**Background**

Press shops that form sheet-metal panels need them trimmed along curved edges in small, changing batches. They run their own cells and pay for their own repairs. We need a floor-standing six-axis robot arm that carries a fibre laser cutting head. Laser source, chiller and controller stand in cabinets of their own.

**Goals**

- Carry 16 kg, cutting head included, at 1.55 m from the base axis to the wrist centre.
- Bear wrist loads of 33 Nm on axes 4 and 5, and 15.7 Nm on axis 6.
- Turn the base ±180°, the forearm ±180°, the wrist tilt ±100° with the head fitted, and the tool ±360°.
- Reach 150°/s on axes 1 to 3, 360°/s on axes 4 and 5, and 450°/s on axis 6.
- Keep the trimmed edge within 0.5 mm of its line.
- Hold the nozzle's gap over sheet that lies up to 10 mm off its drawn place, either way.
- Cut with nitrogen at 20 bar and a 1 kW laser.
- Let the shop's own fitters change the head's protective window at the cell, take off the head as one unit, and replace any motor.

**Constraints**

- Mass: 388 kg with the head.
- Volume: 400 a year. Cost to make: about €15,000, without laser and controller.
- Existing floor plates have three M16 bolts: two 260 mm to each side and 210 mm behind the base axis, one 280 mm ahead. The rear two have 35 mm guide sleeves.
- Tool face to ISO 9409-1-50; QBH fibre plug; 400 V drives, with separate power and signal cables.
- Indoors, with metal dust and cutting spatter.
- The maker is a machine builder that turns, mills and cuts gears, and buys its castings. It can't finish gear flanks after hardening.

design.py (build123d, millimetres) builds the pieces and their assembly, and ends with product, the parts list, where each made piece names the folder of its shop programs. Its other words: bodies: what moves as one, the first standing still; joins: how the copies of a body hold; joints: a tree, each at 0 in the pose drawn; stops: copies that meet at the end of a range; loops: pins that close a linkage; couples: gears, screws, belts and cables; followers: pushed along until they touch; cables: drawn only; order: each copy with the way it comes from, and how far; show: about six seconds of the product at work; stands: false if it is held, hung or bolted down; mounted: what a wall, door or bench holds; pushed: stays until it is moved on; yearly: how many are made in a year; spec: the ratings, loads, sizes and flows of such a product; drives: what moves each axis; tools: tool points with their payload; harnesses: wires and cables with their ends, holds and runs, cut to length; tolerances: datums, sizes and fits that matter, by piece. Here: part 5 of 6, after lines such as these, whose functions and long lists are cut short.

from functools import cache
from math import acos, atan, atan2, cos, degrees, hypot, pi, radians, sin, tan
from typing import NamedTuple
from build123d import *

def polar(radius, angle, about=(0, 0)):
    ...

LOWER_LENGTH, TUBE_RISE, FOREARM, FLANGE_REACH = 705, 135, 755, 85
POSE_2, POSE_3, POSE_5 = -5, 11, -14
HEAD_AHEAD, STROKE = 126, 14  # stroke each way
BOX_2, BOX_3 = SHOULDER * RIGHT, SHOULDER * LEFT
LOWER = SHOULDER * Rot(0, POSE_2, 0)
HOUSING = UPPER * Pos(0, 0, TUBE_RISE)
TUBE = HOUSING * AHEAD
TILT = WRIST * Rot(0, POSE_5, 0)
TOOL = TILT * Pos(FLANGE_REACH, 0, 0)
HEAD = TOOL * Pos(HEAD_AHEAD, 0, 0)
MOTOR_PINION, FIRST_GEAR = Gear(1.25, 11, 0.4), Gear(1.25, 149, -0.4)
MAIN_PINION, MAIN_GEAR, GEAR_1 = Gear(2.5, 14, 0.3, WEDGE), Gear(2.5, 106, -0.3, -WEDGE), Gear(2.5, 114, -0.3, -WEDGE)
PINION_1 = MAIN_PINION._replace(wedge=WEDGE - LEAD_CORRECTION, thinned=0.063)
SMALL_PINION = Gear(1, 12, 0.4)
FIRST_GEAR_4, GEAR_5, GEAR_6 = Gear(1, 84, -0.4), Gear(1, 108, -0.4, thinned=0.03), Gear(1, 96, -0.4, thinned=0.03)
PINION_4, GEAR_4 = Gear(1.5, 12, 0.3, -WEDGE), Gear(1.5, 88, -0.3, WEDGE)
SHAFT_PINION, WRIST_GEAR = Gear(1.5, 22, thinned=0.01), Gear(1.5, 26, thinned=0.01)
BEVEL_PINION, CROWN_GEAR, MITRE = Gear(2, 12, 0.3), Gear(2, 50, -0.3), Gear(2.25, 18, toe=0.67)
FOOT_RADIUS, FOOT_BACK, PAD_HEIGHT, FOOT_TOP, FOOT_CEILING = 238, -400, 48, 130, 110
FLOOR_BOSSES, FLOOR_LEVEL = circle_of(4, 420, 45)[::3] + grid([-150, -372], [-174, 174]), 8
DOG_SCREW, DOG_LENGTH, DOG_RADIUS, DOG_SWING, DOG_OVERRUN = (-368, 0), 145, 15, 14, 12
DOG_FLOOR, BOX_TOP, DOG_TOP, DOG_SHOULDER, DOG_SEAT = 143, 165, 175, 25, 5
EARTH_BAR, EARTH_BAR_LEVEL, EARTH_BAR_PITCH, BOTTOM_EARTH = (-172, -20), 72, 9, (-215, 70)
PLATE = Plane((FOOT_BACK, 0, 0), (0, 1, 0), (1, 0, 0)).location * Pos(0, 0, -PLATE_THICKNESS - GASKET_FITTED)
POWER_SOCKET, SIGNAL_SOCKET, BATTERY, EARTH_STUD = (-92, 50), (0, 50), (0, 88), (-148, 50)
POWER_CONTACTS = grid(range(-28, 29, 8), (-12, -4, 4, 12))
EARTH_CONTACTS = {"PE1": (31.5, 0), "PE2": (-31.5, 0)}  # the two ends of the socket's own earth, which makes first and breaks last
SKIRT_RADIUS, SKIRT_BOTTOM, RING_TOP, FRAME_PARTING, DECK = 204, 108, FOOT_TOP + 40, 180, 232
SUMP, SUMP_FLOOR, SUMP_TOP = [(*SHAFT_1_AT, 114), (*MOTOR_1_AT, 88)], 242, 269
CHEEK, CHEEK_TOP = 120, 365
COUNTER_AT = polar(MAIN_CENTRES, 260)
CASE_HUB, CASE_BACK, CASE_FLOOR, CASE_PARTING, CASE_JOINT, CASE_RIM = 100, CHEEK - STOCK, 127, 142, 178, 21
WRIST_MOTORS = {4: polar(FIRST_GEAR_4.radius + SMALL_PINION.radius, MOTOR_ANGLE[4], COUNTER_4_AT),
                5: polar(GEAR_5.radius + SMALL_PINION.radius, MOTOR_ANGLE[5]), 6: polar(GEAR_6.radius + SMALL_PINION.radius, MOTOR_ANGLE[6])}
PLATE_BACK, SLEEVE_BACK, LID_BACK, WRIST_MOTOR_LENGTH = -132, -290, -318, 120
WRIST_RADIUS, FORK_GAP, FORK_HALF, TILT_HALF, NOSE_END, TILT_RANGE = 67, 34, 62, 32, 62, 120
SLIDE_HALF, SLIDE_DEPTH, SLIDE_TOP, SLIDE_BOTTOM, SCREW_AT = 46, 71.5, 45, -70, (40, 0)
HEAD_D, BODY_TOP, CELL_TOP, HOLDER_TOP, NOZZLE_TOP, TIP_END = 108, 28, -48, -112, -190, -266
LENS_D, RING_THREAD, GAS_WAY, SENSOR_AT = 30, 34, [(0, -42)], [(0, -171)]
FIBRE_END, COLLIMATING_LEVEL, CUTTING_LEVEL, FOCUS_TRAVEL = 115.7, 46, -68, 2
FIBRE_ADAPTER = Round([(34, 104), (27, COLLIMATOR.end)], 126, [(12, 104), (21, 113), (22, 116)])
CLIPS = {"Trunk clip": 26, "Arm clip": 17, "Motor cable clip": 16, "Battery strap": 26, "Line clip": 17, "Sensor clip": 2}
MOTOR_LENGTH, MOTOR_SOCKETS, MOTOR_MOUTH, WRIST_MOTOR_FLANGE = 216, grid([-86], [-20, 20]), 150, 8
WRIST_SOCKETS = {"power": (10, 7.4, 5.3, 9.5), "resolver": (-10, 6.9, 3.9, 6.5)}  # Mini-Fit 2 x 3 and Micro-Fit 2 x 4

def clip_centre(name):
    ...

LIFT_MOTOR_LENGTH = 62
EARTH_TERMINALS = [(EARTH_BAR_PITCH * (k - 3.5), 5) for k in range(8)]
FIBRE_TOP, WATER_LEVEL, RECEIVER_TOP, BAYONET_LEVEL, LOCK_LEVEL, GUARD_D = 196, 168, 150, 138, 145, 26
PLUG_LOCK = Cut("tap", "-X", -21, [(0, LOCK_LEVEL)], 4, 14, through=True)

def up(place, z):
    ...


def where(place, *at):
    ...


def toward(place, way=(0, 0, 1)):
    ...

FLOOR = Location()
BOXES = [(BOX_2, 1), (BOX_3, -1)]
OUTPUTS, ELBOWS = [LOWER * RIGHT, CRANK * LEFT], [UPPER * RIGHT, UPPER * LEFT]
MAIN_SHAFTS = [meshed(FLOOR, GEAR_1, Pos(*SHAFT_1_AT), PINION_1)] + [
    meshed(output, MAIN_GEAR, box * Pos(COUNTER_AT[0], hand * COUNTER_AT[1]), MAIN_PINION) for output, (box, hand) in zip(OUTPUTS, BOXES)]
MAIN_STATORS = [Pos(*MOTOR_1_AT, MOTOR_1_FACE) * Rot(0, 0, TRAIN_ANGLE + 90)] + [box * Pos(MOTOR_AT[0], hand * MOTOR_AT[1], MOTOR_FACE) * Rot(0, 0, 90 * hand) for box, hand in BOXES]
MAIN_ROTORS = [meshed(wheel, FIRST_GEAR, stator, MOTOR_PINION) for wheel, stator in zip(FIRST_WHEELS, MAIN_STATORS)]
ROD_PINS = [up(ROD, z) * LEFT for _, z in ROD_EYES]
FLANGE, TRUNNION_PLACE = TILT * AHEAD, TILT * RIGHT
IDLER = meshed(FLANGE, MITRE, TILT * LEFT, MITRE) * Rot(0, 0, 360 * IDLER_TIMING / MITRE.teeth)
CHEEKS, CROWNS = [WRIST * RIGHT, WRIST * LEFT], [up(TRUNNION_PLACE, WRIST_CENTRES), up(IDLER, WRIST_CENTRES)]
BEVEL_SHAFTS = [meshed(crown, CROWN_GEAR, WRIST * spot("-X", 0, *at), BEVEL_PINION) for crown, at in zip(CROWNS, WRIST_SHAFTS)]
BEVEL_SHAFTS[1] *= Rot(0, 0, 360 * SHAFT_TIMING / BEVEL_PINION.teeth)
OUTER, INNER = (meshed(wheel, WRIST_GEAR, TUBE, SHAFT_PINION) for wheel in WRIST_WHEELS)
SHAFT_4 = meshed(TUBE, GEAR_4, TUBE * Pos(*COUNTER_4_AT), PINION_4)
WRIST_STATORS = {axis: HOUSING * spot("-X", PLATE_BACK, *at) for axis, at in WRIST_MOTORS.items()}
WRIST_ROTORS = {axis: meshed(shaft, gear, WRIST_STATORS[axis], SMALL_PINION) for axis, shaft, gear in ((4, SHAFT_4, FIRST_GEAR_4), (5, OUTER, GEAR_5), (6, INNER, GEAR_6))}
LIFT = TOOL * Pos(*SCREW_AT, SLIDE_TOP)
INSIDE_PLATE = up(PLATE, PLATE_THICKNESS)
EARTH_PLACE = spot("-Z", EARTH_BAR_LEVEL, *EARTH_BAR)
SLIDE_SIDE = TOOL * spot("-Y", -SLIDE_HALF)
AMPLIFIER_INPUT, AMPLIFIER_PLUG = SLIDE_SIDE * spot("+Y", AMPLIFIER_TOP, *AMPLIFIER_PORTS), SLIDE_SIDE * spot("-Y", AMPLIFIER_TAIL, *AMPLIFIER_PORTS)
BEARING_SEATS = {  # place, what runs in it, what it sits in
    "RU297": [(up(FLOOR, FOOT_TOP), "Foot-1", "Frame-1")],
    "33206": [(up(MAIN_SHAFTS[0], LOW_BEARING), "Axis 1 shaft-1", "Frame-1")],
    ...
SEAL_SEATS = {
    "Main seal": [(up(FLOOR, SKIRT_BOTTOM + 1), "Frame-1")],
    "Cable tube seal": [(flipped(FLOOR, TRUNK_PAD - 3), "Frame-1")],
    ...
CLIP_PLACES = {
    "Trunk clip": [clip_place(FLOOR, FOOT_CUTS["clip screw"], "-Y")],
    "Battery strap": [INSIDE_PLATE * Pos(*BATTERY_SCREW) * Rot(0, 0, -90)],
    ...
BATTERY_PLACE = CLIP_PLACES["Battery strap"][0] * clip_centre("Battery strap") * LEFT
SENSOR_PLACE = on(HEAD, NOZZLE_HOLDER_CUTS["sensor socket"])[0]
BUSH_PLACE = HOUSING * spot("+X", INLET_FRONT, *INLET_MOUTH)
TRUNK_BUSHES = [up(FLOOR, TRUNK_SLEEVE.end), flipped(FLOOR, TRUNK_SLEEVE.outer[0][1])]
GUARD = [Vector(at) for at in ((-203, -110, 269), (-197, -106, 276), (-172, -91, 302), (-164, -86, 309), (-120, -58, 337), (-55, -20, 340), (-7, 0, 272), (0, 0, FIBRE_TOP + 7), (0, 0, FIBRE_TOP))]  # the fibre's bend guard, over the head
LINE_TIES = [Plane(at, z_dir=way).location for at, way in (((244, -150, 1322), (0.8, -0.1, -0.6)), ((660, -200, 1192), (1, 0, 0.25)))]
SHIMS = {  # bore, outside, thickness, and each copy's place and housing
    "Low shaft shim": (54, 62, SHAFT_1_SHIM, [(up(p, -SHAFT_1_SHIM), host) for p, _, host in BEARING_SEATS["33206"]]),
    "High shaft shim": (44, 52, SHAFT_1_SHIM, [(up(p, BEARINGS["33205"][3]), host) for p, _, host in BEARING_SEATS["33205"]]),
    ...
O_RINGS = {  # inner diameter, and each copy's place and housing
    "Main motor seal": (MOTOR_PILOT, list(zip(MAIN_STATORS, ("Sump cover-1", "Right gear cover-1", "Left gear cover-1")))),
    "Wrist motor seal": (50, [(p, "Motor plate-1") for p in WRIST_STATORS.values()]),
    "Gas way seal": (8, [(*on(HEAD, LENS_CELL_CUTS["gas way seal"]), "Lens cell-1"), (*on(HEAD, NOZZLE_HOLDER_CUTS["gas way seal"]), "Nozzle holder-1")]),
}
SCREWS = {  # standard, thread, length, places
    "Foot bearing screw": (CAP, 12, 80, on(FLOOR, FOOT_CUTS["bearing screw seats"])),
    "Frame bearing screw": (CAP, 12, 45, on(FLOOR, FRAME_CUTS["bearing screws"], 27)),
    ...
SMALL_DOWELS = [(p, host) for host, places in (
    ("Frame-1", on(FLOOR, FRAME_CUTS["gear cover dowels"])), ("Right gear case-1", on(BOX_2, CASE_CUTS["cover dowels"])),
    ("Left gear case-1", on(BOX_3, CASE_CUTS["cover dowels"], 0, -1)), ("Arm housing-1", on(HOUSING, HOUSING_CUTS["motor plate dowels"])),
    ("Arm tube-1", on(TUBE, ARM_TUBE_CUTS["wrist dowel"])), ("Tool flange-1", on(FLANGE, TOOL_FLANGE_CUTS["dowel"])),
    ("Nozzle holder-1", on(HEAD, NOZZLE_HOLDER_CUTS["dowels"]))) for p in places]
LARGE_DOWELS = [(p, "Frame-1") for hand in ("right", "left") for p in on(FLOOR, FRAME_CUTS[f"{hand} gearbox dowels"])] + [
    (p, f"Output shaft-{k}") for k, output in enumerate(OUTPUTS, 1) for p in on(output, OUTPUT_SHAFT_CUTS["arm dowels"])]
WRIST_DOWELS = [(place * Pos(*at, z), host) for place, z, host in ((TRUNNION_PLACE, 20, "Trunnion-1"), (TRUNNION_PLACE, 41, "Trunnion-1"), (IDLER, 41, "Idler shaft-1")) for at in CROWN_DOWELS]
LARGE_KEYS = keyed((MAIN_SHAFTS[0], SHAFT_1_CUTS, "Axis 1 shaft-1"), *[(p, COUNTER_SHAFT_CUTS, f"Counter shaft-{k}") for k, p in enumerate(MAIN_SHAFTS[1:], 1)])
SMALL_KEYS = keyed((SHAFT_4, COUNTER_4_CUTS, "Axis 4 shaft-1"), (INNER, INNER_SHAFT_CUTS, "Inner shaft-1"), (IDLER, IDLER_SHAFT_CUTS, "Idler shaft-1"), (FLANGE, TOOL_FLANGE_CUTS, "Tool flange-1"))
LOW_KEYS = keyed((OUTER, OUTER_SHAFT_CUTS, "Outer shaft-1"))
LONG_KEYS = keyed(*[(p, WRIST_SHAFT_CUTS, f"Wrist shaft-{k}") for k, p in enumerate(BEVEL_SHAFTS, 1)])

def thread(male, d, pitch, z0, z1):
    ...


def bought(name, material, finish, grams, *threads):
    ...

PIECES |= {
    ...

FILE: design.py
    "Fibre receiver": bought("QBH receiver with bayonet, lock screw thread, seal and interlock contacts", "stainless steel 304", "stainless steel", 190, thread(True, 22, 1, FIBRE_ADAPTER.end, 118),
                             {"male": False, "d": 4, "pitch": 0.7, "from": [PLUG_LOCK.level, 0, LOCK_LEVEL], "to": [PLUG_LOCK.floor, 0, LOCK_LEVEL]}),
    "Fibre plug": bought("QBH fibre plug with interlock rings, water cooled, 1 kW", "stainless steel 304", "stainless steel", 300),
    "Gas fitting": bought("push-in fitting M10 x 1 for 8 mm hose, 25 bar", "brass C360", "brass", 16, thread(True, 10, 1, 0, -8)),
    "Sensor socket": bought("gas-tight SMA bulkhead socket with insulated spring probe", "brass C360", "brass", 4, thread(True, 6, 1, 0, -6)),
}


def numbered(name, first, last):
    return [f"{name}-{k}" for k in range(first, last + 1)]


def lot(name, k=1, lots=1):
    """The k-th of so many equal lots of a kind of screw."""
    count = len(SCREWS[name][3]) // lots
    return numbered(name, (k - 1) * count + 1, k * count)


def lots(*names):
    return [copy for name in names for copy in lot(name)]


BODIES = {
    "foot": ["Foot-1", "Axis 1 wheel-1"],
    "stop dog": ["Stop dog-1"],
    "frame": ["Frame-1", "Sump cover-1", "Trunk sleeve-1", "Trunk bush-1", "Trunk bush-2", "Right gear case-1", "Left gear case-1", "Right gear cover-1", "Left gear cover-1", "Motor cable clip-1", "Arm clip-1",
              "Arm clip-5", "Clip screw-2", "Clip screw-3", "Clip screw-7", *numbered("Main motor", 1, 3), *numbered("Oil plug", 1, 5), "Breather-1", *numbered("Sump plug", 1, 2), *numbered("Lifting eye", 1, 2),
              *lots("Frame bearing screw", "Trunk sleeve screw", "Sump cover screw", "Main motor screw", "Gear cover screw", "Gear case screw")],
    "lower arm": ["Lower arm-1", "Output shaft-1", "Output wheel-1", "Cable hood-1", "Buffer-1", "Back buffer-1", "Stop ring-1", "Arm clip-2", "Arm clip-3", "Clip screw-4", "Clip screw-5",
                  *numbered("Elbow cap", 1, 2), *numbered("Core plug", 1, 2), *lot("Output wheel screw", 1, 2), *lots("Lower arm screw", "Hood screw", "Buffer screw")],
    "crank": ["Crank-1", "Output shaft-2", "Output wheel-2", "Rod pin-1", "Rod pin screw-1", "Rod spacer-1", "Rod locknut-1", *lot("Output wheel screw", 2, 2), *lot("Crank screw")],
    "tie rod": ["Tie rod-1"],
    "upper arm": ["Arm housing-1", "Motor plate-1", "Motor sleeve-1", "Motor lid-1", "Cable inlet-1", "Cable bush-1", "Elbow pin-1", "Elbow pin-2",
                  "Rod pin-2", "Rod pin washer-1", "Rod pin screw-2", "Rod spacer-2", "Rod locknut-2", "Oil plug-6", "Arm clip-4", "Clip screw-6",
                  "Elbow post-1", "Line clip-1", "Clip screw-8", *numbered("Line tie", 1, 2), *numbered("Grease nipple", 1, 2), *numbered("Pinion carrier", 1, 2),
                  *[f"Axis {axis} motor-1" for axis in WRIST_MOTORS], *lots("Elbow pin screw", "Ear screw", "Motor sleeve screw", "Wrist motor screw", "Motor lid screw", "Cable inlet screw")],
    "tube": ["Arm tube-1", "Tube wear sleeve-1", "Axis 4 wheel-1", "Wrist fork-1", "Bearing retainer-1", "Presser ring-1", "Presser ring-2", "Side cover-1", "Side cover-2", "Wrist oil plug-1", "Wrist oil plug-2",
             *lots("Tube wheel screw", "Wrist screw", "Retainer screw", "Presser screw", "Side cover screw")],
    "tilt housing": ["Tilt housing-1", "Trunnion-1", "Mesh spacer-1", "Crown wheel-1", "Nose cap-1", *lots("Trunnion screw", "Nose cap screw", "Grease plug")],
    "flange": ["Tool flange-1", "Mitre gear-2", "Flange locknut-1", "Tool plate-1", "Slide box-1", "Slide wiper-1", "Guide rod-1", "Guide rod-2", "Lift motor-1",
               "Slide cover-1", "Sensor amplifier-1", "Earth screw-3", "Head post-1", "Line clip-2", "Sensor clip-1", "Clip screw-9", "Clip screw-10",
               *lots("Tool screw", "Slide screw", "Lift motor screw", "Slide cover screw", "Amplifier screw")],
    "head": ["Carriage-1", "Slide shield-1", "Lift nut-1", "Head body-1", "Lens cell-1", "Nozzle holder-1", "Nozzle-1", "Contact ring-1", "Insulator-1", "Nozzle tip-1",
             "Collimator-1", "Fibre adapter-1", "Adapter cap-1", "Fibre receiver-1", "Fibre plug-1", "Cutting lens-1", "Lens ring-2", "Window drawer-1", "Window-1", "Window seal-1",
             "Window cushion-1", "Gas fitting-1", "Sensor sleeve-1", "Sensor tube-1", "Sensor socket-1", *numbered("Guide bush", 1, 4), *numbered("Thumb screw", 1, 2), *numbered("Guard tie", 1, 3),
             *lots("Carriage screw", "Head tie screw", "Collimator screw", "Centring screw", "Adapter screw", "Plug lock screw", "Gas plug")],
    "lens carrier": ["Lens carrier-1", "Collimating lens-1", "Lens ring-1"],
    "countershaft 1": ["Axis 1 shaft-1", "First wheel-1", "Shaft sleeve-1"], "countershaft 2": ["Counter shaft-1", "First wheel-2"], "countershaft 3": ["Counter shaft-2", "First wheel-3"],
    "countershaft 4": ["Axis 4 shaft-1", "Axis 4 first wheel-1"],
    "drive shaft 5": ["Outer shaft-1", "Axis 5 wheel-1", "Axis 5 pinion-1"], "drive shaft 6": ["Inner shaft-1", "Axis 6 wheel-1", "Axis 6 pinion-1"],
    "wrist shaft 5": ["Wrist shaft-1", "Wrist wheel-1", "Bearing spacer-1"], "wrist shaft 6": ["Wrist shaft-2", "Wrist wheel-2", "Bearing spacer-2"],
    "idler": ["Idler shaft-1", "Mesh spacer-2", "Crown wheel-2", "Mitre gear-1", *lot("Idler screw")],
    **{f"rotor {axis}": [f"Main rotor-{axis}"] for axis in (1, 2, 3)}, **{f"rotor {axis}": [f"Axis {axis} rotor-1"] for axis in WRIST_MOTORS},
    "lift spindle": ["Lift spindle-1"],
}
SEATED = [(f"Bearing {size} {ring} ring-{k}", host) for size, seats in BEARING_SEATS.items() for k, (_, *hosts) in enumerate(seats, 1) for ring, host in zip(("inner", "outer"), hosts)]
SEATED += [(f"{name}-{k}", host) for name, seats in (SEAL_SEATS | {"Small dowel": SMALL_DOWELS, "Wrist dowel": WRIST_DOWELS, "Large dowel": LARGE_DOWELS}).items() for k, (_, host) in enumerate(seats, 1)]
SHUT_IN = {"Large key": LARGE_KEYS, "Small key": SMALL_KEYS, "Low key": LOW_KEYS, "Long key": LONG_KEYS} | {name: sizes[-1] for name, sizes in (SHIMS | O_RINGS).items()}
for copy, host in SEATED + [(f"{name}-{k}", host) for name, seats in SHUT_IN.items() for k, (_, host) in enumerate(seats, 1)]:
    next(members for members in BODIES.values() if host in members).append(copy)
# The main bearing's inner ring is screwed, the flange's inner rings are clamped by their nut, and the support bearing's outer ring floats. The other outer rings, wear sleeves, keyed hubs
# and the cable tube are also bedded in retaining compound, and the joint faces of the oil rooms in flange sealant; a join has one word, and these films aren't drawn
NOT_PRESSED = ("Bearing RU297 inner", "Bearing 7005 inner", "Bearing 61916 outer")
JOINS = [[copy, host, "press"] for copy, host in SEATED if not copy.startswith(NOT_PRESSED)] + [[copy, host, "press"] for copy, host in [
    ("Cable tube-1", "Foot-1"), ("First wheel-1", "Axis 1 shaft-1"), ("First wheel-2", "Counter shaft-1"), ("First wheel-3", "Counter shaft-2"),
    ("Rod pin-1", "Crank-1"), ("Rod pin-2", "Arm housing-1"), ("Axis 4 first wheel-1", "Axis 4 shaft-1"), ("Axis 5 wheel-1", "Outer shaft-1"), ("Axis 5 pinion-1", "Outer shaft-1"),
    ("Axis 6 wheel-1", "Inner shaft-1"), ("Axis 6 pinion-1", "Inner shaft-1"), ("Wrist wheel-1", "Wrist shaft-1"), ("Wrist wheel-2", "Wrist shaft-2"),
    ("Mitre gear-1", "Idler shaft-1"), ("Mitre gear-2", "Tool flange-1"), ("Guide rod-1", "Slide box-1"), ("Guide rod-2", "Slide box-1"),
    ("Axis 1 wheel-1", "Bearing RU297 inner ring-1"), ("Output wheel-1", "Output shaft-1"), ("Output wheel-2", "Output shaft-2"), ("Axis 4 wheel-1", "Arm tube-1"), ("Wrist fork-1", "Arm tube-1"),
    ("Sensor sleeve-1", "Nozzle-1"), ("Sensor tube-1", "Sensor sleeve-1"), *[(f"Grease nipple-{k}", f"Elbow pin-{k}") for k in (1, 2)],
    *[(copy, host) for name, host in (("Stop pad", "Foot-1"), ("Elbow cap", "Lower arm-1"), ("Core plug", "Lower arm-1"), ("Pinion carrier", "Motor plate-1")) for copy in numbered(name, 1, 2)],
    ("Main wear sleeve-1", "Foot-1"), ("Tube wear sleeve-1", "Arm tube-1"), ("Stop ring-1", "Lower arm-1"), ("Contact ring-1", "Nozzle-1"), ("Window seal-1", "Window drawer-1"),
    *[(copy, "Trunk sleeve-1") for copy in numbered("Trunk bush", 1, 2)], *[(copy, "Carriage-1") for copy in numbered("Guide bush", 1, 4)]]]
JOINS += [[copy, "Connector plate-1", "snap"] for copy in numbered("Button cap", 1, 6)] + [["Cable bush-1", "Cable inlet-1", "snap"], ["Battery-1", "Battery strap-1", "clamp"]]
JOINS += [["Slide wiper-1", "Slide box-1", "glue"], ["Bottom gasket-1", "Bottom plate-1", "glue"]]


def hinge(name, base, moves, place, limits=None, pose=0):
    return {"name": name, "type": "hinge", "on": base, "moves": moves, "at": where(place), "axis": toward(place)} | ({"range": [limit - pose for limit in limits]} if limits else {})


# Where axes 1 to 3 meet their stops, just beyond the controller's limits of 180 each way, -100 to 110, and -60 to 65
STOPS_1, STOPS_2, STOPS_3 = (-181.3, 181.3), (-100.7, 110.8), (-60.9, 65.8)
JOINTS = [
    hinge("axis 1", "foot", "frame", up(FLOOR, FOOT_TOP + 20), STOPS_1),
    hinge("axis 2", "frame", "lower arm", BOX_3, STOPS_2, POSE_2),
    hinge("axis 3", "lower arm", "upper arm", ELBOWS[1], STOPS_3, POSE_3),
    hinge("axis 4", "upper arm", "tube", TUBE, (-200, 200)),
    hinge("axis 5", "tube", "tilt housing", CHEEKS[1], (-TILT_RANGE, TILT_RANGE), POSE_5),  # the bare wrist's; with this head the cell's program keeps within -105 and 90
    hinge("axis 6", "tilt housing", "flange", up(FLANGE, FLANGE_REACH), (-400, 400)),
    {"name": "height", "type": "slide", "on": "flange", "moves": "head", "at": where(TOOL, *SCREW_AT), "axis": toward(TOOL), "range": [-STROKE, STROKE]},
    {"name": "focus", "type": "screw", "on": "head", "moves": "lens carrier", "at": where(HEAD, 0, 0, 96), "axis": toward(HEAD), "pitch": 1,
     "range": [-360 * FOCUS_TRAVEL, 360 * FOCUS_TRAVEL], "holds_by": ["Thumb screw-1", "Lens carrier-1"]},
    hinge("stop dog", "foot", "stop dog", Pos(*DOG_SCREW, DOG_FLOOR + 6), (-DOG_SWING, DOG_SWING)),
    hinge("crank", "frame", "crank", up(BOX_3, CHEEK)),
    hinge("tie rod", "crank", "tie rod", ROD_PINS[0]),
    *[hinge(name, base, name, place) for name, base, place in [
        *[(f"countershaft {axis}", "frame", up(p, z)) for axis, (p, z) in enumerate(zip(MAIN_SHAFTS, (SUMP_FLOOR, CASE_JOINT, CASE_JOINT)), 1)], *[(f"rotor {axis}", "frame", p) for axis, p in enumerate(MAIN_ROTORS, 1)],
        ("countershaft 4", "upper arm", up(SHAFT_4, -80)), *[(f"rotor {axis}", "upper arm", p) for axis, p in WRIST_ROTORS.items()],
        ("drive shaft 5", "tube", TUBE), ("drive shaft 6", "tube", TUBE), ("wrist shaft 5", "tube", up(BEVEL_SHAFTS[0], 70)), ("wrist shaft 6", "tube", up(BEVEL_SHAFTS[1], 70)),
        ("idler", "tilt housing", up(IDLER, 28)), ("lift spindle", "flange", LIFT)]],
]


def stops(joint, *pairs):
    """The two copies that meet at each end of a joint's range."""
    ends = next(j["range"] for j in JOINTS if j["name"] == joint)
    return [{"joint": joint, "at": round(at, 1), "between": pair} for at, pair in zip(ends, 2 * pairs)]


DOG_STOPS = [["Stop dog-1", f"Stop pad-{k}"] for k in (1, 2)]
STOPS = [*stops("axis 1", *DOG_STOPS[::-1]), *stops("stop dog", *DOG_STOPS), *stops("axis 2", ["Stop ring-1", "Left gear case-1"]),
         *stops("axis 3", ["Crank-1", "Buffer-1"], ["Crank-1", "Back buffer-1"]), *stops("height", ["Carriage-1", "Slide box-1"]),
         *stops("focus", ["Lens carrier-1", "Head body-1"], ["Lens carrier-1", "Collimator-1"])]


def geared(follows, follower, gear, drive, driver, mate, sense=-1):
    return {"follows": follows, "drive": drive, "ratio": sense * mate.teeth / gear.teeth, "between": [follower, driver]}


# Rotors 5 and 6 also turn with axis 4, and wrist shaft 6 with axis 5, by the same ratios; a couple names one drive
COUPLES = [
    geared("countershaft 1", "Axis 1 shaft-1", PINION_1, "axis 1", "Axis 1 wheel-1", GEAR_1, 1),
    geared("countershaft 2", "Counter shaft-1", MAIN_PINION, "axis 2", "Output wheel-1", MAIN_GEAR, 1),
    geared("countershaft 3", "Counter shaft-2", MAIN_PINION, "crank", "Output wheel-2", MAIN_GEAR),
    *[geared(f"rotor {axis}", f"Main rotor-{axis}", MOTOR_PINION, f"countershaft {axis}", f"First wheel-{axis}", FIRST_GEAR) for axis in (1, 2, 3)],
    geared("countershaft 4", "Axis 4 shaft-1", PINION_4, "axis 4", "Axis 4 wheel-1", GEAR_4),
    geared("rotor 4", "Axis 4 rotor-1", SMALL_PINION, "countershaft 4", "Axis 4 first wheel-1", FIRST_GEAR_4, 1),
    geared("wrist shaft 5", "Wrist shaft-1", BEVEL_PINION, "axis 5", "Crown wheel-1", CROWN_GEAR, 1),
    geared("drive shaft 5", "Axis 5 pinion-1", SHAFT_PINION, "wrist shaft 5", "Wrist wheel-1", WRIST_GEAR, 1),
    geared("rotor 5", "Axis 5 rotor-1", SMALL_PINION, "drive shaft 5", "Axis 5 wheel-1", GEAR_5, 1),
    geared("idler", "Mitre gear-1", MITRE, "axis 6", "Mitre gear-2", MITRE),
    geared("wrist shaft 6", "Wrist shaft-2", BEVEL_PINION, "idler", "Crown wheel-2", CROWN_GEAR),
    geared("drive shaft 6", "Axis 6 pinion-1", SHAFT_PINION, "wrist shaft 6", "Wrist wheel-2", WRIST_GEAR, 1),
    geared("rotor 6", "Axis 6 rotor-1", SMALL_PINION, "drive shaft 6", "Axis 6 wheel-1", GEAR_6, 1),
    {"follows": "lift spindle", "drive": "height", "ratio": -180, "between": ["Lift spindle-1", "Lift nut-1"], "unit": True},
]


def drive(joint, motor, torque, limit, speed, *stages, **more):
    """A servo's rated torque at the joint, with 3% lost in each stage. Its peak is the drive's current limit, set to what teeth, keys and screwed joints bear."""
    for wheel, pinion in stages:
        torque *= 0.97 * wheel.teeth / pinion.teeth
    return {"joint": joint, "by": motor, "rated": min(round(torque), limit), "peak": limit, "speed": speed, "brake": True, **more}


MAIN_TORQUE, WRIST_TORQUE = 9.5, 1.3
MAIN_STAGES, WRIST_STAGES = [(FIRST_GEAR, MOTOR_PINION), (MAIN_GEAR, MAIN_PINION)], [(WRIST_GEAR, SHAFT_PINION), (CROWN_GEAR, BEVEL_PINION)]

DRIVES = [
    drive("axis 1", ["Main motor-1", "Main rotor-1"], MAIN_TORQUE, 1800, 150, MAIN_STAGES[0], (GEAR_1, PINION_1)),
    drive("axis 2", ["Main motor-2", "Main rotor-2"], MAIN_TORQUE, 1800, 150, *MAIN_STAGES),
    drive("axis 3", ["Main motor-3", "Main rotor-3"], MAIN_TORQUE, 1100, 150, *MAIN_STAGES, **{"with": "axis 2"}),
    drive("axis 4", ["Axis 4 motor-1", "Axis 4 rotor-1"], WRIST_TORQUE, 120, 360, (FIRST_GEAR_4, SMALL_PINION), (GEAR_4, PINION_4)),
    drive("axis 5", ["Axis 5 motor-1", "Axis 5 rotor-1"], WRIST_TORQUE, 85, 360, (GEAR_5, SMALL_PINION), *WRIST_STAGES, **{"with": "axis 4"}),
    drive("axis 6", ["Axis 6 motor-1", "Axis 6 rotor-1"], WRIST_TORQUE, 32, 450, (GEAR_6, SMALL_PINION), *WRIST_STAGES, (MITRE, MITRE), **{"with": "axis 5"}),  # and with axis 4
    {"joint": "height", "by": ["Lift motor-1", "Lift spindle-1"], "rated": 400, "peak": 1000, "speed": 100, "brake": True},
]

# ---------------------------------------------------------------- order of assembly


def put(names, place, travel, way=(0, 0, 1)):
    """A step: the copies come from the side that the place's z (or way) points to; a negative travel turns that round."""
    return {"put": [names] if isinstance(names, str) else names, "from": toward(place, [v * travel / abs(travel) for v in way]), "travel": abs(travel)}


def stack(place, travel, *items, way=(0, 0, 1)):
    return [put(names, place, travel, way) for names in items]


def group(name, first, *steps):
    return {"group": name, "steps": [{"put": [first] if isinstance(first, str) else first}, *steps]}


def bearing(size, k):
    return [f"Bearing {size} inner ring-{k}", f"Bearing {size} outer ring-{k}"]


X, Y = (1, 0, 0), (0, 1, 0)


def main_motor(axis):
    return stack(MAIN_STATORS[axis - 1], 260, f"Main motor seal-{axis}", [f"Main motor-{axis}", f"Main rotor-{axis}"], lot("Main motor screw", axis, 3))


def gearbox(k, hand, *more):
    """Cones are pressed onto the shafts and cups into case and cover, each on the bench, so no press works through rollers.
    The output wheel lies between the countershaft's wheel and its inner cone: the two shafts are meshed from the side, and lowered in together."""
    box, way = BOXES[k - 1]
    cones, cups = zip(bearing("32918", k), bearing("30204", 2 * k - 1), bearing("32916", k), bearing("30204", 2 * k))
    return [
        group(f"output {k}", f"Output shaft-{k}", *stack(box, 100, f"Output wheel-{k}", lot("Output wheel screw", k, 2), cones[2]), *stack(box, -60, cones[0], numbered("Large dowel", 4 * k, 4 * k + 3))),
        group(f"counter {k}", f"Counter shaft-{k}", put(f"Large key-{k + 1}", MAIN_SHAFTS[k], 20, X), *stack(box, 50, f"First wheel-{k + 1}", cones[3]), put(cones[1], box, -30)),
        group(f"gear set {k}", f"@output {k}", put(f"@counter {k}", box, 100, Vector(COUNTER_AT[0], way * COUNTER_AT[1]).normalized())),
        group(f"gear cover {k}", f"{hand} gear cover-1", *stack(box, -50, [f"Counter shim-{2 * k}", f"Output shim-{k}"], *cups[2:])),
        group(f"gearbox {k}", f"{hand} gear case-1",
              *stack(box, 140, f"Counter shim-{2 * k - 1}", *cups[:2], f"@gear set {k}",
                     numbered("Small dowel", 2 * k + 1, 2 * k + 2), f"@gear cover {k}", lot("Gear cover screw", k, 2), numbered("Oil plug", 2 * k - 1, 2 * k)),
              put(f"Output seal-{k}", box, -30), put(f"Lifting eye-{k}", FLOOR, 40), *more)]


def wrist_shaft(k):
    return group(f"wrist shaft {k}", f"Wrist shaft-{k}", *stack(BEVEL_SHAFTS[k - 1], 70, bearing("6002", 2 * k - 1), f"Bearing spacer-{k}", bearing("6002", 2 * k)),
                 put(f"Long key-{k}", BEVEL_SHAFTS[k - 1], 20, X))


ORDER = [
    # axis 1
    group("main bearing", bearing("RU297", 1), put("Axis 1 wheel-1", FLOOR, 30)),
    group("frame", "Frame-1", *stack(FLOOR, -120, "@main bearing", lot("Frame bearing screw"), "Main seal-1")),
    group("turntable", "Foot-1", *stack(FLOOR, 160, "Cable tube-1", "Main wear sleeve-1", numbered("Stop pad", 1, 2), "Stop dog-1", "Dog screw-1", "@frame"),
          *stack(FLOOR, -200, lot("Foot bearing screw"), "Trunk clip-1", "Clip screw-1", "Earth bar-1", lot("Earth bar screw"))),
    {"put": ["@turntable"]},
    group("counter 0", "Axis 1 shaft-1", put(bearing("33206", 1), FLOOR, 110), put("Large key-1", MAIN_SHAFTS[0], 30, X), *stack(FLOOR, 90, "First wheel-1", "Shaft sleeve-1")),
    group("sump cover", "Sump cover-1", *stack(FLOOR, -70, "High shaft shim-1", bearing("33205", 1), "Tower seal-1")),
    *stack(FLOOR, 200, "Cable tube seal-1", "Trunk sleeve-1", lot("Trunk sleeve screw"), "Low shaft shim-1", "@counter 0", numbered("Small dowel", 1, 2),
           "@sump cover", lot("Sump cover screw"), ["Oil plug-5", "Breather-1"], ["Motor cable clip-1", "Arm clip-1", "Arm clip-5"], ["Clip screw-2", "Clip screw-3", "Clip screw-7"]),
    put(numbered("Sump plug", 1, 2), FLOOR, 20, Y),
    *[put(f"Trunk bush-{k}", place, 20) for k, place in enumerate(TRUNK_BUSHES, 1)],
    *main_motor(1),
    # axes 2 and 3
    put(numbered("Large dowel", 1, 2), BOX_2, 120), put("Large dowel-3", BOX_3, 120),
    *gearbox(1, "Right"), *stack(BOX_2, 150, "@gearbox 1", lot("Gear case screw", 1, 2)),
    group("lower arm", "Lower arm-1", *stack(BOX_3, 50, bearing("61916", 1), "Elbow cap-2", "Elbow shim-2", bearing("32007", 2), "Elbow seal-2", "Stop ring-1"),
          *stack(BOX_2, 80, numbered("Core plug", 1, 2), "Elbow cap-1", "Elbow shim-1", bearing("32007", 1), "Elbow seal-1", numbered("Arm clip", 2, 3), numbered("Clip screw", 4, 5)),
          *stack(LOWER, 50, "Buffer-1", lot("Buffer screw"), way=X), put("Back buffer-1", LOWER, -30, X)),
    *stack(BOX_3, 200, "@lower arm", lot("Lower arm screw")),
    group("crank", "Crank-1", put("Rod pin-1", BOX_3, -50), put("Rod pin screw-1", BOX_3, 50)),
    *gearbox(2, "Left", *stack(BOX_3, -100, "@crank", lot("Crank screw"))), *stack(BOX_3, 150, "@gearbox 2", lot("Gear case screw", 2, 2)),
    *main_motor(2), *main_motor(3),
    # upper arm
    group("counter 4", "Axis 4 shaft-1", put("Small key-1", SHAFT_4, 20, X), put("Axis 4 first wheel-1", TUBE, -40)),
    group("outer shaft", "Outer shaft-1", put("Inner shaft seal-1", TUBE, -20), put(bearing("6004", 1), TUBE, -40), put("Low key-1", OUTER, 30, X), put("Axis 5 wheel-1", TUBE, -30)),
    group("inner shaft", "Inner shaft-1", put("Small key-2", INNER, 20, X), put("Axis 6 wheel-1", TUBE, -50)),
    *[group(f"carrier {k}", f"Pinion carrier-{k}", put(bearing("61902", k), TUBE, -30)) for k in (1, 2)],
    group("motor plate", "Motor plate-1", *stack(TUBE, 20, "Axis 4 shim-2", bearing("6001", 2), bearing("6001", 3), "@carrier 1", "@carrier 2")),
    group("arm tube", "Arm tube-1", put("Tube wear sleeve-1", TUBE, -200), *stack(TUBE, 30, "Outer shaft seal-2", bearing("6004", 2), "Small dowel-9")),
    group("cable inlet", "Cable inlet-1", put("Cable bush-1", TUBE, 8)),
    group("upper arm", "Arm housing-1", *stack(ELBOWS[0], 150, "Rod pin-2", "Arm clip-4", "Clip screw-6"), *stack(ELBOWS[1], 50, "Rod pin washer-1", "Rod pin screw-2", "Oil plug-6"),
          *stack(TUBE, 220, bearing("32918", 3), "Tube seal-1", "@arm tube", lot("Ear screw")),
          *stack(TUBE, -200, "Output shim-3", bearing("32916", 3), "Axis 4 shim-1", bearing("6001", 1), "Axis 4 wheel-1", "Outer shaft seal-1", lot("Tube wheel screw"), numbered("Small dowel", 7, 8)),
          # Each drive shaft takes its pinion at once, while an anvil still reaches its rear end.
          put("@outer shaft", TUBE, -920), put("Low key-2", OUTER, 15, X), put("Axis 5 pinion-1", TUBE, 50),
          put("@inner shaft", TUBE, -920), put("Small key-3", INNER, 20, X), put("Axis 6 pinion-1", TUBE, 40),
          # The countershaft is chilled in dry ice, and slides into its front bearing without a press.
          *stack(TUBE, -200, "@counter 4", "@motor plate", numbered("Wrist motor seal", 1, 3), *[[f"Axis {axis} motor-1", f"Axis {axis} rotor-1"] for axis in WRIST_MOTORS], lot("Wrist motor screw"),
                 "Motor sleeve-1", lot("Motor sleeve screw")),
          *stack(ELBOWS[0], 60, "@cable inlet", lot("Cable inlet screw"))),
    put("@upper arm", LOWER, 150),
    *[step for k, elbow in enumerate(ELBOWS, 1) for step in stack(elbow, 90, f"Elbow pin-{k}", lot("Elbow pin screw", k, 2), f"Grease nipple-{k}")],
    group("tie rod", "Tie rod-1", *stack(BOX_2, 40, bearing("22205", 1), bearing("22205", 2))),
    *stack(BOX_2, 46, "@tie rod", numbered("Rod spacer", 1, 2), numbered("Rod locknut", 1, 2)),
    # wrist
    wrist_shaft(1), wrist_shaft(2),
    group("nose cap", "Nose cap-1", put("Flange seal-1", FLANGE, 20)),
    group("flange", "Tool flange-1", *stack(FLANGE, -70, "@nose cap", bearing("7005", 1), bearing("7005", 2), "Flange locknut-1", "Mitre shim-2"), put("Small key-5", FLANGE, 30, X), put("Mitre gear-2", FLANGE, -20)),
    group("tilt housing", "Tilt housing-1", *stack(FLANGE, 60, "@flange", lot("Nose cap screw"), "Small dowel-10"), put(lot("Grease plug"), TILT, -20)),
    group("trunnion", "Trunnion-1", put(numbered("Wrist dowel", 1, 2), TRUNNION_PLACE, -20), *stack(TRUNNION_PLACE, 30, numbered("Wrist dowel", 3, 4), bearing("CRBH3510", 1))),
    group("idler", "Idler shaft-1", *stack(IDLER, 30, numbered("Wrist dowel", 5, 6), bearing("CRBH3510", 2)), *stack(IDLER, -50, "Tilt seal-2", bearing("61906", 1), "Mitre shim-1"),
          put("Small key-4", IDLER, 30, X), put("Mitre gear-1", IDLER, -20)),
    group("wrist", "Wrist fork-1",
          *stack(TUBE, -100, "@wrist shaft 1", "@wrist shaft 2", bearing("6001", 5), bearing("6001", 4), "Bearing retainer-1", lot("Retainer screw"), numbered("Wrist wheel", 1, 2)),
          put("@tilt housing", FLANGE, 120),
          *stack(CHEEKS[0], 60, "Tilt seal-1", "@trunnion", "Presser ring-1", lot("Presser screw", 1, 2), "Mesh spacer-1", "Crown wheel-1", lot("Trunnion screw"),
                 "Side cover-1", lot("Side cover screw", 1, 2), "Wrist oil plug-1"),
          *stack(CHEEKS[1], 60, "@idler", "Presser ring-2", lot("Presser screw", 2, 2), "Mesh spacer-2", "Crown wheel-2", lot("Idler screw"),
                 "Side cover-2", lot("Side cover screw", 2, 2), "Wrist oil plug-2")),
    *stack(TUBE, 70, "@wrist", lot("Wrist screw")),
    # boards and covers
    group("connector plate", "Connector plate-1",
          *stack(PLATE, -45, ["Power socket-1", "Signal socket-1"], lot("Socket screw"), numbered("Button cap", 1, 6), "Button guard-1", lot("Guard screw")),
          *stack(PLATE, 40, "Socket nut-1", numbered("Board spacer", 1, 8), "Battery strap-1", ["Strap screw-1", "Earth screw-1"]), put("Battery-1", PLATE, 60, X),
          *stack(PLATE, 40, ["Measuring board-1", "Brake board-1"], lot("Board screw"))),
    *stack(PLATE, -50, "Plate gasket-1", "@connector plate", lot("Connector plate screw")),
    group("bottom plate", "Bottom plate-1", *stack(FLOOR, 20, "Bottom gasket-1", "Earth screw-2")),
    *stack(FLOOR, -20, "@bottom plate", lot("Bottom plate screw")),
    *stack(BOX_2, 100, "Cable hood-1", lot("Hood screw")),
    *stack(TUBE, -50, "Motor lid-1", lot("Motor lid screw")),
    # height slide and cutting head: built and tried on the bench
    group("lens carrier", "Lens carrier-1", *stack(HEAD, -30, "Collimating lens-1", "Lens ring-1")),
    group("collimator", "Collimator-1", put("@lens carrier", HEAD, -80), *stack(HEAD, 30, "Fibre adapter-1", "Adapter cap-1", lot("Adapter screw"), "Fibre receiver-1"),
          *[put(f"Centring screw-{k}", p, 20) for k, p in enumerate(SCREWS["Centring screw"][3], 1)], put("Thumb screw-1", HEAD, 20, X)),
    group("lens cell", "Lens cell-1", *stack(HEAD, 30, "Cutting lens-1", "Lens ring-2", "Gas way seal-1")),
    group("holder", "Nozzle holder-1", *stack(HEAD, 20, "Gas way seal-2", numbered("Small dowel", 11, 12)), put(lot("Gas plug"), HEAD, -20, Y)),
    group("nozzle", "Nozzle-1", *stack(HEAD, 45, "Contact ring-1", "Sensor sleeve-1", "Sensor tube-1")),
    group("drawer", "Window drawer-1", *stack(HEAD, -20, "Window cushion-1", "Window-1", "Window seal-1")),
    group("head", "Head body-1", *stack(HEAD, 130, "@collimator", lot("Collimator screw"), "Gas fitting-1"),
          *stack(HEAD, -170, "@lens cell", "@holder", lot("Head tie screw"), "@nozzle", "Insulator-1", "Nozzle tip-1"),
          *stack(HEAD, 80, "Sensor socket-1", "@drawer", "Thumb screw-2", way=Y)),
    group("carriage", "Carriage-1", put(["Guide bush-1", "Guide bush-3"], HEAD, -30), put(["Guide bush-2", "Guide bush-4", "Lift nut-1"], HEAD, 30)),
    group("slide", "Slide box-1", put("@carriage", FLANGE, 70), put(numbered("Guide rod", 1, 2), HEAD, -130), *stack(HEAD, 100, ["Lift motor-1", "Lift spindle-1"], lot("Lift motor screw")),
          *stack(FLANGE, 30, "Slide wiper-1", "Slide shield-1", "@head"), put(lot("Carriage screw"), FLANGE, -90)),
    *stack(FLANGE, 30, "Tool plate-1", lot("Tool screw"), "@slide"), put(lot("Slide screw", 1, 2), HEAD, -30, Y), put(lot("Slide screw", 2, 2), HEAD, 30, Y),
    put("Fibre plug-1", HEAD, 50) | {"turn": {"at": where(HEAD), "axis": toward(HEAD), "angle": 90}}, put(lot("Plug lock screw"), HEAD, -15, X),
    *stack(SLIDE_SIDE, 40, ["Slide cover-1", "Sensor amplifier-1"], [*lots("Slide cover screw", "Amplifier screw"), "Earth screw-3"]), *stack(SLIDE_SIDE, -30, "Sensor clip-1", "Clip screw-10"),
    # holders of the process lines
    *stack(ELBOWS[0], 40, "Elbow post-1", "Line clip-1", "Clip screw-8"), *stack(TOOL, 30, "Head post-1", "Line clip-2", "Clip screw-9"),
    {"put": numbered("Guard tie", 1, 3) + numbered("Line tie", 1, 2), "in_place": "tied"},
]

# ---------------------------------------------------------------- wiring
# Rails, all from the controller's cabinet, where two contactors in series cut the drives and the brake supply at a stop:
#   six servo drives, 400 V three-phase: power socket -> three wires to each motor (axes 1 to 3: 6 A, 19 A peak; 4 to 6: 1.5 A, 4.5 A peak)
#   protective earth: the power socket's leading contact -> connector plate, and earth bar on a bare boss of the foot -> each motor, and the bottom plate
#   24 V brake supply, fused at 3 A, and the release signal: power socket -> brake board -> a pair of wires to each brake; a check line goes back
#   24 V service supply, fused at 3 A and on only with the cabinet's key: power socket -> brake board, for the release buttons
#   24 V, 0.5 A and RS-485: signal socket -> measuring board -> three pairs to each resolver, their screen earthed at the board; the 3.6 V battery takes over
#   24 V, 2 A for the lift motor, the height sensor's amplifier and the head's earth: from the follower's unit, in the process lines outside the arm

MOTOR_AMPS = {1: 6, 2: 6, 3: 6, 4: 1.5, 5: 1.5, 6: 1.5}
BRAKE_AMPS = {1: 0.5, 2: 0.5, 3: 0.5, 4: 0.25, 5: 0.25, 6: 0.25}


def resolver_nets(axis):
    bank = "B" if axis in WRIST_MOTORS else "A"
    return [f"EXC_{bank}1", f"EXC_{bank}2", f"SIN{axis}", "MID", f"COS{axis}", "MID", "GND"]


def end(on, by, place, *at, out=(0, 0, 1), **more):
    return {"on": on, "by": by, "at": where(place, *at), "out": toward(place, out), "row": toward(place, X if out[2] else (0, 0, 1)), **more}


def clip(name, k):
    centre = CLIP_PLACES[name][k - 1] * clip_centre(name)
    return {"by": f"{name}-{k}", "at": where(centre), "along": toward(centre, Y)}


def contacts(pins):
    """These of the power socket's 32 spring terminals and two earth terminals."""
    spots = dict(enumerate(POWER_CONTACTS, 1)) | EARTH_CONTACTS
    return end("Power socket-1", "spring", PLATE, *POWER_SOCKET, 12, pins={str(pin): where(PLATE * Pos(*POWER_SOCKET), *spots[pin], 12) for pin in pins})


def earth_bar(pins):
    spots = {str(pin): (-5, *EARTH_TERMINALS[pin - 1]) for pin in pins}
    return end("Earth bar-1", "ferrule", EARTH_PLACE, *spots[str(pins[len(pins) // 2])], out=(-1, 0, 0), pins={pin: where(EARTH_PLACE, *at) for pin, at in spots.items()})


def braided(*via):
    return {"via": list(via), "cover": "braid"}


def sleeved(*via):
    return {"via": list(via), "cover": "sleeve"}


def conduit(bore, *via):
    return {"via": list(via), "cover": f"conduit {bore}"}


def rear(x, y, z):
    return where(HOUSING, x, y, z)


def slide(x, y, z):
    return where(TOOL, x, y, z)


def head(x, y, z):
    return where(HEAD, x, y, z)


ROBOT_ENDS = {"drives": contacts([*(pin for pin in range(9, 33) if pin % 4), "PE1"]), "earth": earth_bar(range(2, 9)), "brakes": {"board": "Brake board-1", "ref": "J2"},
              "main resolvers": {"board": "Measuring board-1", "ref": "J2"}, "wrist resolvers": {"board": "Measuring board-1", "ref": "J3"}}
ROBOT_WIRES, RESOLVER_CABLES = [["PE", "drives.PE1", "earth.8", "2.5 mm2 flex 600 V green-yellow"]], []
for axis, amps in MOTOR_AMPS.items():
    for k, name in enumerate(WRIST_SOCKETS):
        if axis in WRIST_MOTORS:
            ROBOT_ENDS[f"{name} {axis}"] = end(f"Axis {axis} motor-1", ("Mini-Fit 2x3", "Micro-Fit 2x4")[k], WRIST_STATORS[axis], 0, WRIST_SOCKETS[name][0], WRIST_MOTOR_LENGTH, keyed="numbered sleeves")
        else:
            ROBOT_ENDS[f"{name} {axis}"] = end(f"Main motor-{axis}", ("M17 6", "M17 8")[k], MAIN_STATORS[axis - 1], *MOTOR_SOCKETS[k], MOTOR_MOUTH, out=(0, 0, -1), keyed="numbered sleeves")
    core = f"{1.5 if amps > 2 else 0.5} mm2 flex 600 V"
    ROBOT_WIRES += [[f"{net}{axis}", f"drives.{4 * axis + 5 + k}", f"power {axis}.{k + 1}", f"{core} {colour}", amps] for k, (net, colour) in enumerate((("U", "brown"), ("V", "black"), ("W", "grey")))]
    ROBOT_WIRES += [["PE", f"earth.{axis + 1}", f"power {axis}.4", f"{core} green-yellow"]]
    ROBOT_WIRES += [["COMMON", f"brakes.{axis + 6}", f"power {axis}.5", "0.25 mm2 flex 600 V red", BRAKE_AMPS[axis]], [f"BRAKE{axis}", f"brakes.{axis}", f"power {axis}.6", "0.25 mm2 flex 600 V blue", BRAKE_AMPS[axis]]]
    RESOLVER_CABLES.append({"kind": "6x0.14 screened robot cable", "from": "wrist resolvers" if axis in WRIST_MOTORS else "main resolvers", "to": f"resolver {axis}",
                            "cores": [[net, str(7 * ((axis - 1) % 3) + k), str(k), colour, 0.02 * (net != "GND")]
                                      for k, (net, colour) in enumerate(zip(resolver_nets(axis), ("white", "brown", "green", "yellow", "grey", "pink", "screen")), 1)]})

# The trunk lies on the bottom plate in a loose coil, like a clock's spring: axis 1's half turn spreads over 1.4 m of it.
TRUNK_COIL = [[round(v) for v in (*polar(radius, 45 * k - 90), 24)] for k, radius in enumerate((160, 175, 180, 175, 160, 140, 115, 95, 85, 80, 75))]

# The four branches to the connector plate lie in service loops, behind the coil: the plate comes 200 mm out of the foot with its battery and boards, all still plugged.
SERVICE_LOOPS = {
    "drives": (480, [-350, -66, 42], [-366, -5, 28], [-335, 40, 22], [-300, 0, 22], [-298, -105, 26], [-250, -152, 40]),
    "brakes": (475, [-340, -50, 95], [-355, 15, 98], [-326, 50, 100], [-298, 10, 92], [-294, -105, 72], [-250, -150, 58]),
    "main resolvers": (520, [-335, 128, 52], [-318, 172, 46], [-284, 140, 42], [-292, 0, 42], [-288, -105, 44], [-250, -150, 48]),
    "wrist resolvers": (530, [-332, 135, 90], [-312, 176, 78], [-280, 140, 66], [-290, 0, 58], [-284, -105, 58], [-250, -146, 56]),
}

HARNESSES = [
    {"name": "Robot harness", "after": "Connector plate screw-8", "ends": ROBOT_ENDS, "wires": ROBOT_WIRES, "cables": RESOLVER_CABLES,
     "holds": {"fan": {"at": [-180, -140, 46.5], "along": [1, 0, 0]}, "foot": clip("Trunk clip", 1),
               **{name: {"by": f"Trunk bush-{k}", "at": where(place, 0, 0, -6), "along": [0, 0, 1]} for k, (name, place) in enumerate(zip(("deck", "hub"), TRUNK_BUSHES), 1)},
               "fork": {"at": [0, 0, DECK + 40], "along": [0, 0, 1]}, "right": clip("Arm clip", 5), "left": clip("Motor cable clip", 1),
               "right fork": {"at": [-70, -215, 360], "along": [0.4, -0.5, 0.7]}, "left fork": {"at": [-86, 165, 293], "along": [0, 1, 0]},
               "frame": clip("Arm clip", 1), "shoulder": clip("Arm clip", 2), "hood": clip("Arm clip", 3), "housing": clip("Arm clip", 4),
               "inlet": {"by": "Cable bush-1", "at": where(BUSH_PLACE, 0, 0, -1.5), "along": toward(BUSH_PLACE)},
               "motors": {"at": rear(-272, -45, -50), "along": toward(HOUSING, (-0.2, 1, 0))}},
     "runs": [*[braided(name, *loop, "fan") for name, loop in SERVICE_LOOPS.items()], ["earth", 170, [-215, -45, 68], [-218, -110, 62], "fan"],
              braided("fan", 50, "foot", 1380, *TRUNK_COIL, [42, 28, 40], [10, 10, 80], "hub", 88, "deck"), sleeved("deck", 44, "fork"),
              conduit(12, "fork", 230, [-20, -5, 328], [-70, -25, 320], [-102, -60, 284], "right", 163, [-102, -160, 290], "right fork"),
              conduit(10, "right fork", 130, "power 2"), ["right fork", 110, "resolver 2"],
              sleeved("fork", 215, [-15, 18, 325], [-58, 50, 325], [-82, 88, 300], "left", 41, "left fork"),
              conduit(10, "left fork", 260, [-115, 230, 305], [-200, 232, 310], "power 1"), ["left fork", 195, [-110, 212, 312], [-160, 208, 320], "resolver 1"],
              conduit(10, "left fork", 205, [-80, 210, 330], [-58, 238, 385], "power 3"), ["left fork", 220, [-68, 215, 330], [-22, 238, 380], "resolver 3"],
              sleeved("fork", 240, [-5, -15, 345], [-42, -45, 376], [-32, -82, 379], "frame",
                      700, [130, -86, 395], [215, -86, 500], [215, -86, 640], [120, -86, 725], "shoulder", 366, "hood",
                      275, where(LOWER, -12, -114, 690), rear(-40, -114, -75), "housing", 92, "inlet"), braided("inlet", 130, rear(-238, -95, -51), "motors"),
              ["motors", 170, rear(-290, 0, -25), rear(-298, 5, 35), "power 4"], ["motors", 195, rear(-288, 12, -30), rear(-296, 12, 20), "resolver 4"],
              ["motors", 155, rear(-288, -5, -35), rear(-298, -25, -5), "power 5"], ["motors", 215, rear(-288, 14, -35), rear(-302, -10, 10), "resolver 5"],
              ["motors", 125, rear(-294, 15, -42), "power 6"], ["motors", 135, rear(-296, 15, -30), "resolver 6"]]},
    {"name": "Signal lead", "after": "Board screw-8",
     "ends": {"socket": end("Signal socket-1", "solder", PLATE, *SIGNAL_SOCKET, 12, pitch=3), "board": {"board": "Measuring board-1", "ref": "J1"}},
     "runs": [{"via": ["socket", 70, "board"], "cover": "twisted"}],
     "wires": [[net, f"socket.{k}", f"board.{k}", f"0.25 mm2 {colour}", 0.1] for k, (net, colour) in enumerate((("+24V", "red"), ("GND", "black"), ("DATA_A", "white"), ("DATA_B", "green")), 1)]},
    {"name": "Battery lead", "after": "Board screw-8",
     "ends": {"cell": end("Battery-1", "lead", BATTERY_PLACE, 0, 0, 25, pitch=3), "board": {"board": "Measuring board-1", "ref": "J4"}},
     "runs": [["cell", 40, "board"]], "wires": [["VBAT", "cell.1", "board.1", "AWG26 red", 0.01], ["GND", "cell.2", "board.2", "AWG26 black", 0.01]]},
    {"name": "Brake supply lead", "after": "Board screw-8",
     "ends": {"socket": contacts(range(2, 7)), "board": {"board": "Brake board-1", "ref": "J1"}}, "runs": [["socket", 64, "board"]],
     "wires": [[net, f"socket.{k + 1}", f"board.{k}", f"0.5 mm2 600 V {colour}", amps]
               for k, (net, colour, amps) in enumerate((("+24B", "red", 2.3), ("0B", "black", 2.3), ("RELEASE", "white", 0.01), ("+24S", "orange", 2.3), ("CHECK", "violet", 0.01)), 1)]},
    {"name": "Earth lead", "after": "Earth screw-1",
     "ends": {"socket": contacts(["PE2"]), "screw": end("Earth screw-1", "ring M5", INSIDE_PLATE, *EARTH_STUD, out=(0.5, -0.87, 0))},
     "runs": [["socket", 50, "screw"]], "wires": [["PE", "socket.PE2", "screw.1", "1.5 mm2 green-yellow"]]},
    {"name": "Bottom plate earth lead", "after": "Connector plate screw-8",
     "ends": {"bar": earth_bar([1]), "screw": end("Earth screw-2", "ring M5", FLOOR, *BOTTOM_EARTH, FLOOR_LEVEL, out=(0, 1, 0))},
     "runs": [["bar", 240, [-205, 30, 65], [-205, 120, 60], [-212, 135, 25], "screw"]], "wires": [["PE", "bar.1", "screw.1", "1.5 mm2 green-yellow"]]},
    {"name": "Sensor lead", "holds": {"box": clip("Sensor clip", 1)},
     "ends": {"head": end("Sensor socket-1", "SMA", SENSOR_PLACE, 0, 0, 9), "amplifier": end("Sensor amplifier-1", "SMA", AMPLIFIER_INPUT, 0, 0, 0)},
     "runs": [["amplifier", 270, slide(6, -45, 80), slide(4, 0, 92), slide(10, 55, 70), slide(30, 54, 10), "box", 255, slide(36, 60, -90), slide(75, 95, -165), head(-10, 90, -171), "head"]],
     "cables": [{"kind": "RG178 coax", "d": 1.8, "from": "amplifier", "to": "head", "amps": 0.01}]},
    {"name": "Water loop", "ends": {name: end("Fibre plug-1", "fitting", HEAD, *at, WATER_LEVEL) for name, at in (("out", (0, -22)), ("in", (0, 22)))},
     "runs": [["out", 190, head(12, -30, 230), head(40, 25, 230), "in"]], "cables": [{"kind": "blue PU hose 4x2.5", "d": 4, "from": "out", "to": "in"}]},
]


def trailing(d, finish, points, last_way=None):
    """A line that hangs through these (body, point) pairs; a clip or tie gives its direction as a third."""
    spots = [Vector(at) for _, at, *_ in points]
    ways = [[round(v, 3) for v in (spots[min(k + 1, len(spots) - 1)] - spots[max(k - 1, 0)]).normalized()] for k in range(len(spots))]
    return {"d": d, "finish": finish, "through": [[*given, way][:3] for given, way in zip(points, [*ways[:-1], last_way or ways[-1]])]}


def clipped(k, across=0, above=0):
    centre = CLIP_PLACES["Line clip"][k - 1] * clip_centre("Line clip")
    return ("upper arm", "flange")[k - 1], where(centre, across, 0, above), toward(centre, Y)


# The laser cell's own lines go on to the laser, the chiller, the gas supply and the follower's unit. Their sleeve hangs in a clip at the elbow, and a second clip
# over the slide takes their pull off the head's fittings. They are long enough for the work at the panel, not for every axis's whole range, and are drawn, not made
GUARD_MOUTH, DOWN = ("head", head(*GUARD[0])), toward(HEAD, (0, 0, -1))
DRAPE = [("foot", [-100, -520, 68]), ("frame", [-145, -320, 268]), ("frame", [-125, -250, 584]), ("lower arm", [-75, -205, 958]), ("upper arm", [-70, -175, 1240]), ("upper arm", [-35, -158, 1370]),
         clipped(1), *[("upper arm", where(tie, 0, 0, z), toward(tie)) for tie in LINE_TIES for z in (-3, 3)]]
DRAPE.insert(-2, ("upper arm", [489, -190, 1190]))
ARCH = ("flange", slide(-62, -48, 98))
SPARE_TURN = [DRAPE[-1], *[("upper arm", at) for at in ([735, -212, 1225], [715, -216, 1260], [686, -220, 1238], [725, -218, 1208])], ("flange", slide(-91, -120, -140))]
CELL_LINES = [
    trailing(12, "#e6cf1e plastic", [("foot", [228, -640, 752]), ("frame", [477, -570, 766]), ("lower arm", [685, -460, 911]), ("upper arm", [765, -330, 1108]),
                                     ("upper arm", [762, -215, 1400]), GUARD_MOUTH], toward(HEAD, (0.6, 0.4, 0.7))),  # laser fibre
    trailing(GUARD_D, "black rubber", [("head", head(*at)) for at in GUARD], DOWN),  # its bend guard
    trailing(CLIPS["Line clip"], "#8a5a30 plastic", [*DRAPE, ("flange", slide(-105, -108, 0)), ARCH]),  # sleeve round the next six
    trailing(8, "#4a3a24 plastic", [ARCH, clipped(2, -4.4), ("flange", slide(42, 10, 136)), ("flange", where(LIFT, 0, 0, LIFT_MOTOR_LENGTH))], DOWN),  # lift motor, brake and encoder
    trailing(8, "#8a7a52 plastic", [ARCH, clipped(2, 4.4), ("head", head(-32, -32, 122)), ("head", head(*GAS_WAY[0], BODY_TOP + 24))], DOWN),  # cutting gas
    trailing(6, "#5a9cc0 plastic", [ARCH, clipped(2, 0, -5.4), ("head", head(-35, -52, 156)), ("head", head(0, -32, WATER_LEVEL - 8))], toward(HEAD, Y)),  # water in
    trailing(6, "#c8322a plastic", [ARCH, clipped(2, 0, 5.4), ("head", head(-70, 8, 174)), ("head", head(-32, 0, WATER_LEVEL - 8))], toward(HEAD, X)),  # water out
    trailing(5, "#e8d8a8 plastic", [*SPARE_TURN, ("flange", slide(-15, -75, -108)), ("flange", where(AMPLIFIER_PLUG))], toward(TOOL)),  # height signal
    trailing(4, "#c8322a plastic", [*[(body, [x, y, z - 4.5]) for body, (x, y, z), *_ in (DRAPE[-1], *SPARE_TURN[-2:])], ("flange", slide(0, -66, -112)), ("flange", slide(18, -48, -69))], toward(TOOL)),  # the head's earth
]

# Dowels and rods that stand close together enter round holes in both pieces. Each piece's holes are reamed in one set-up, and held to this position
CLOSE_POSITION = 0.02
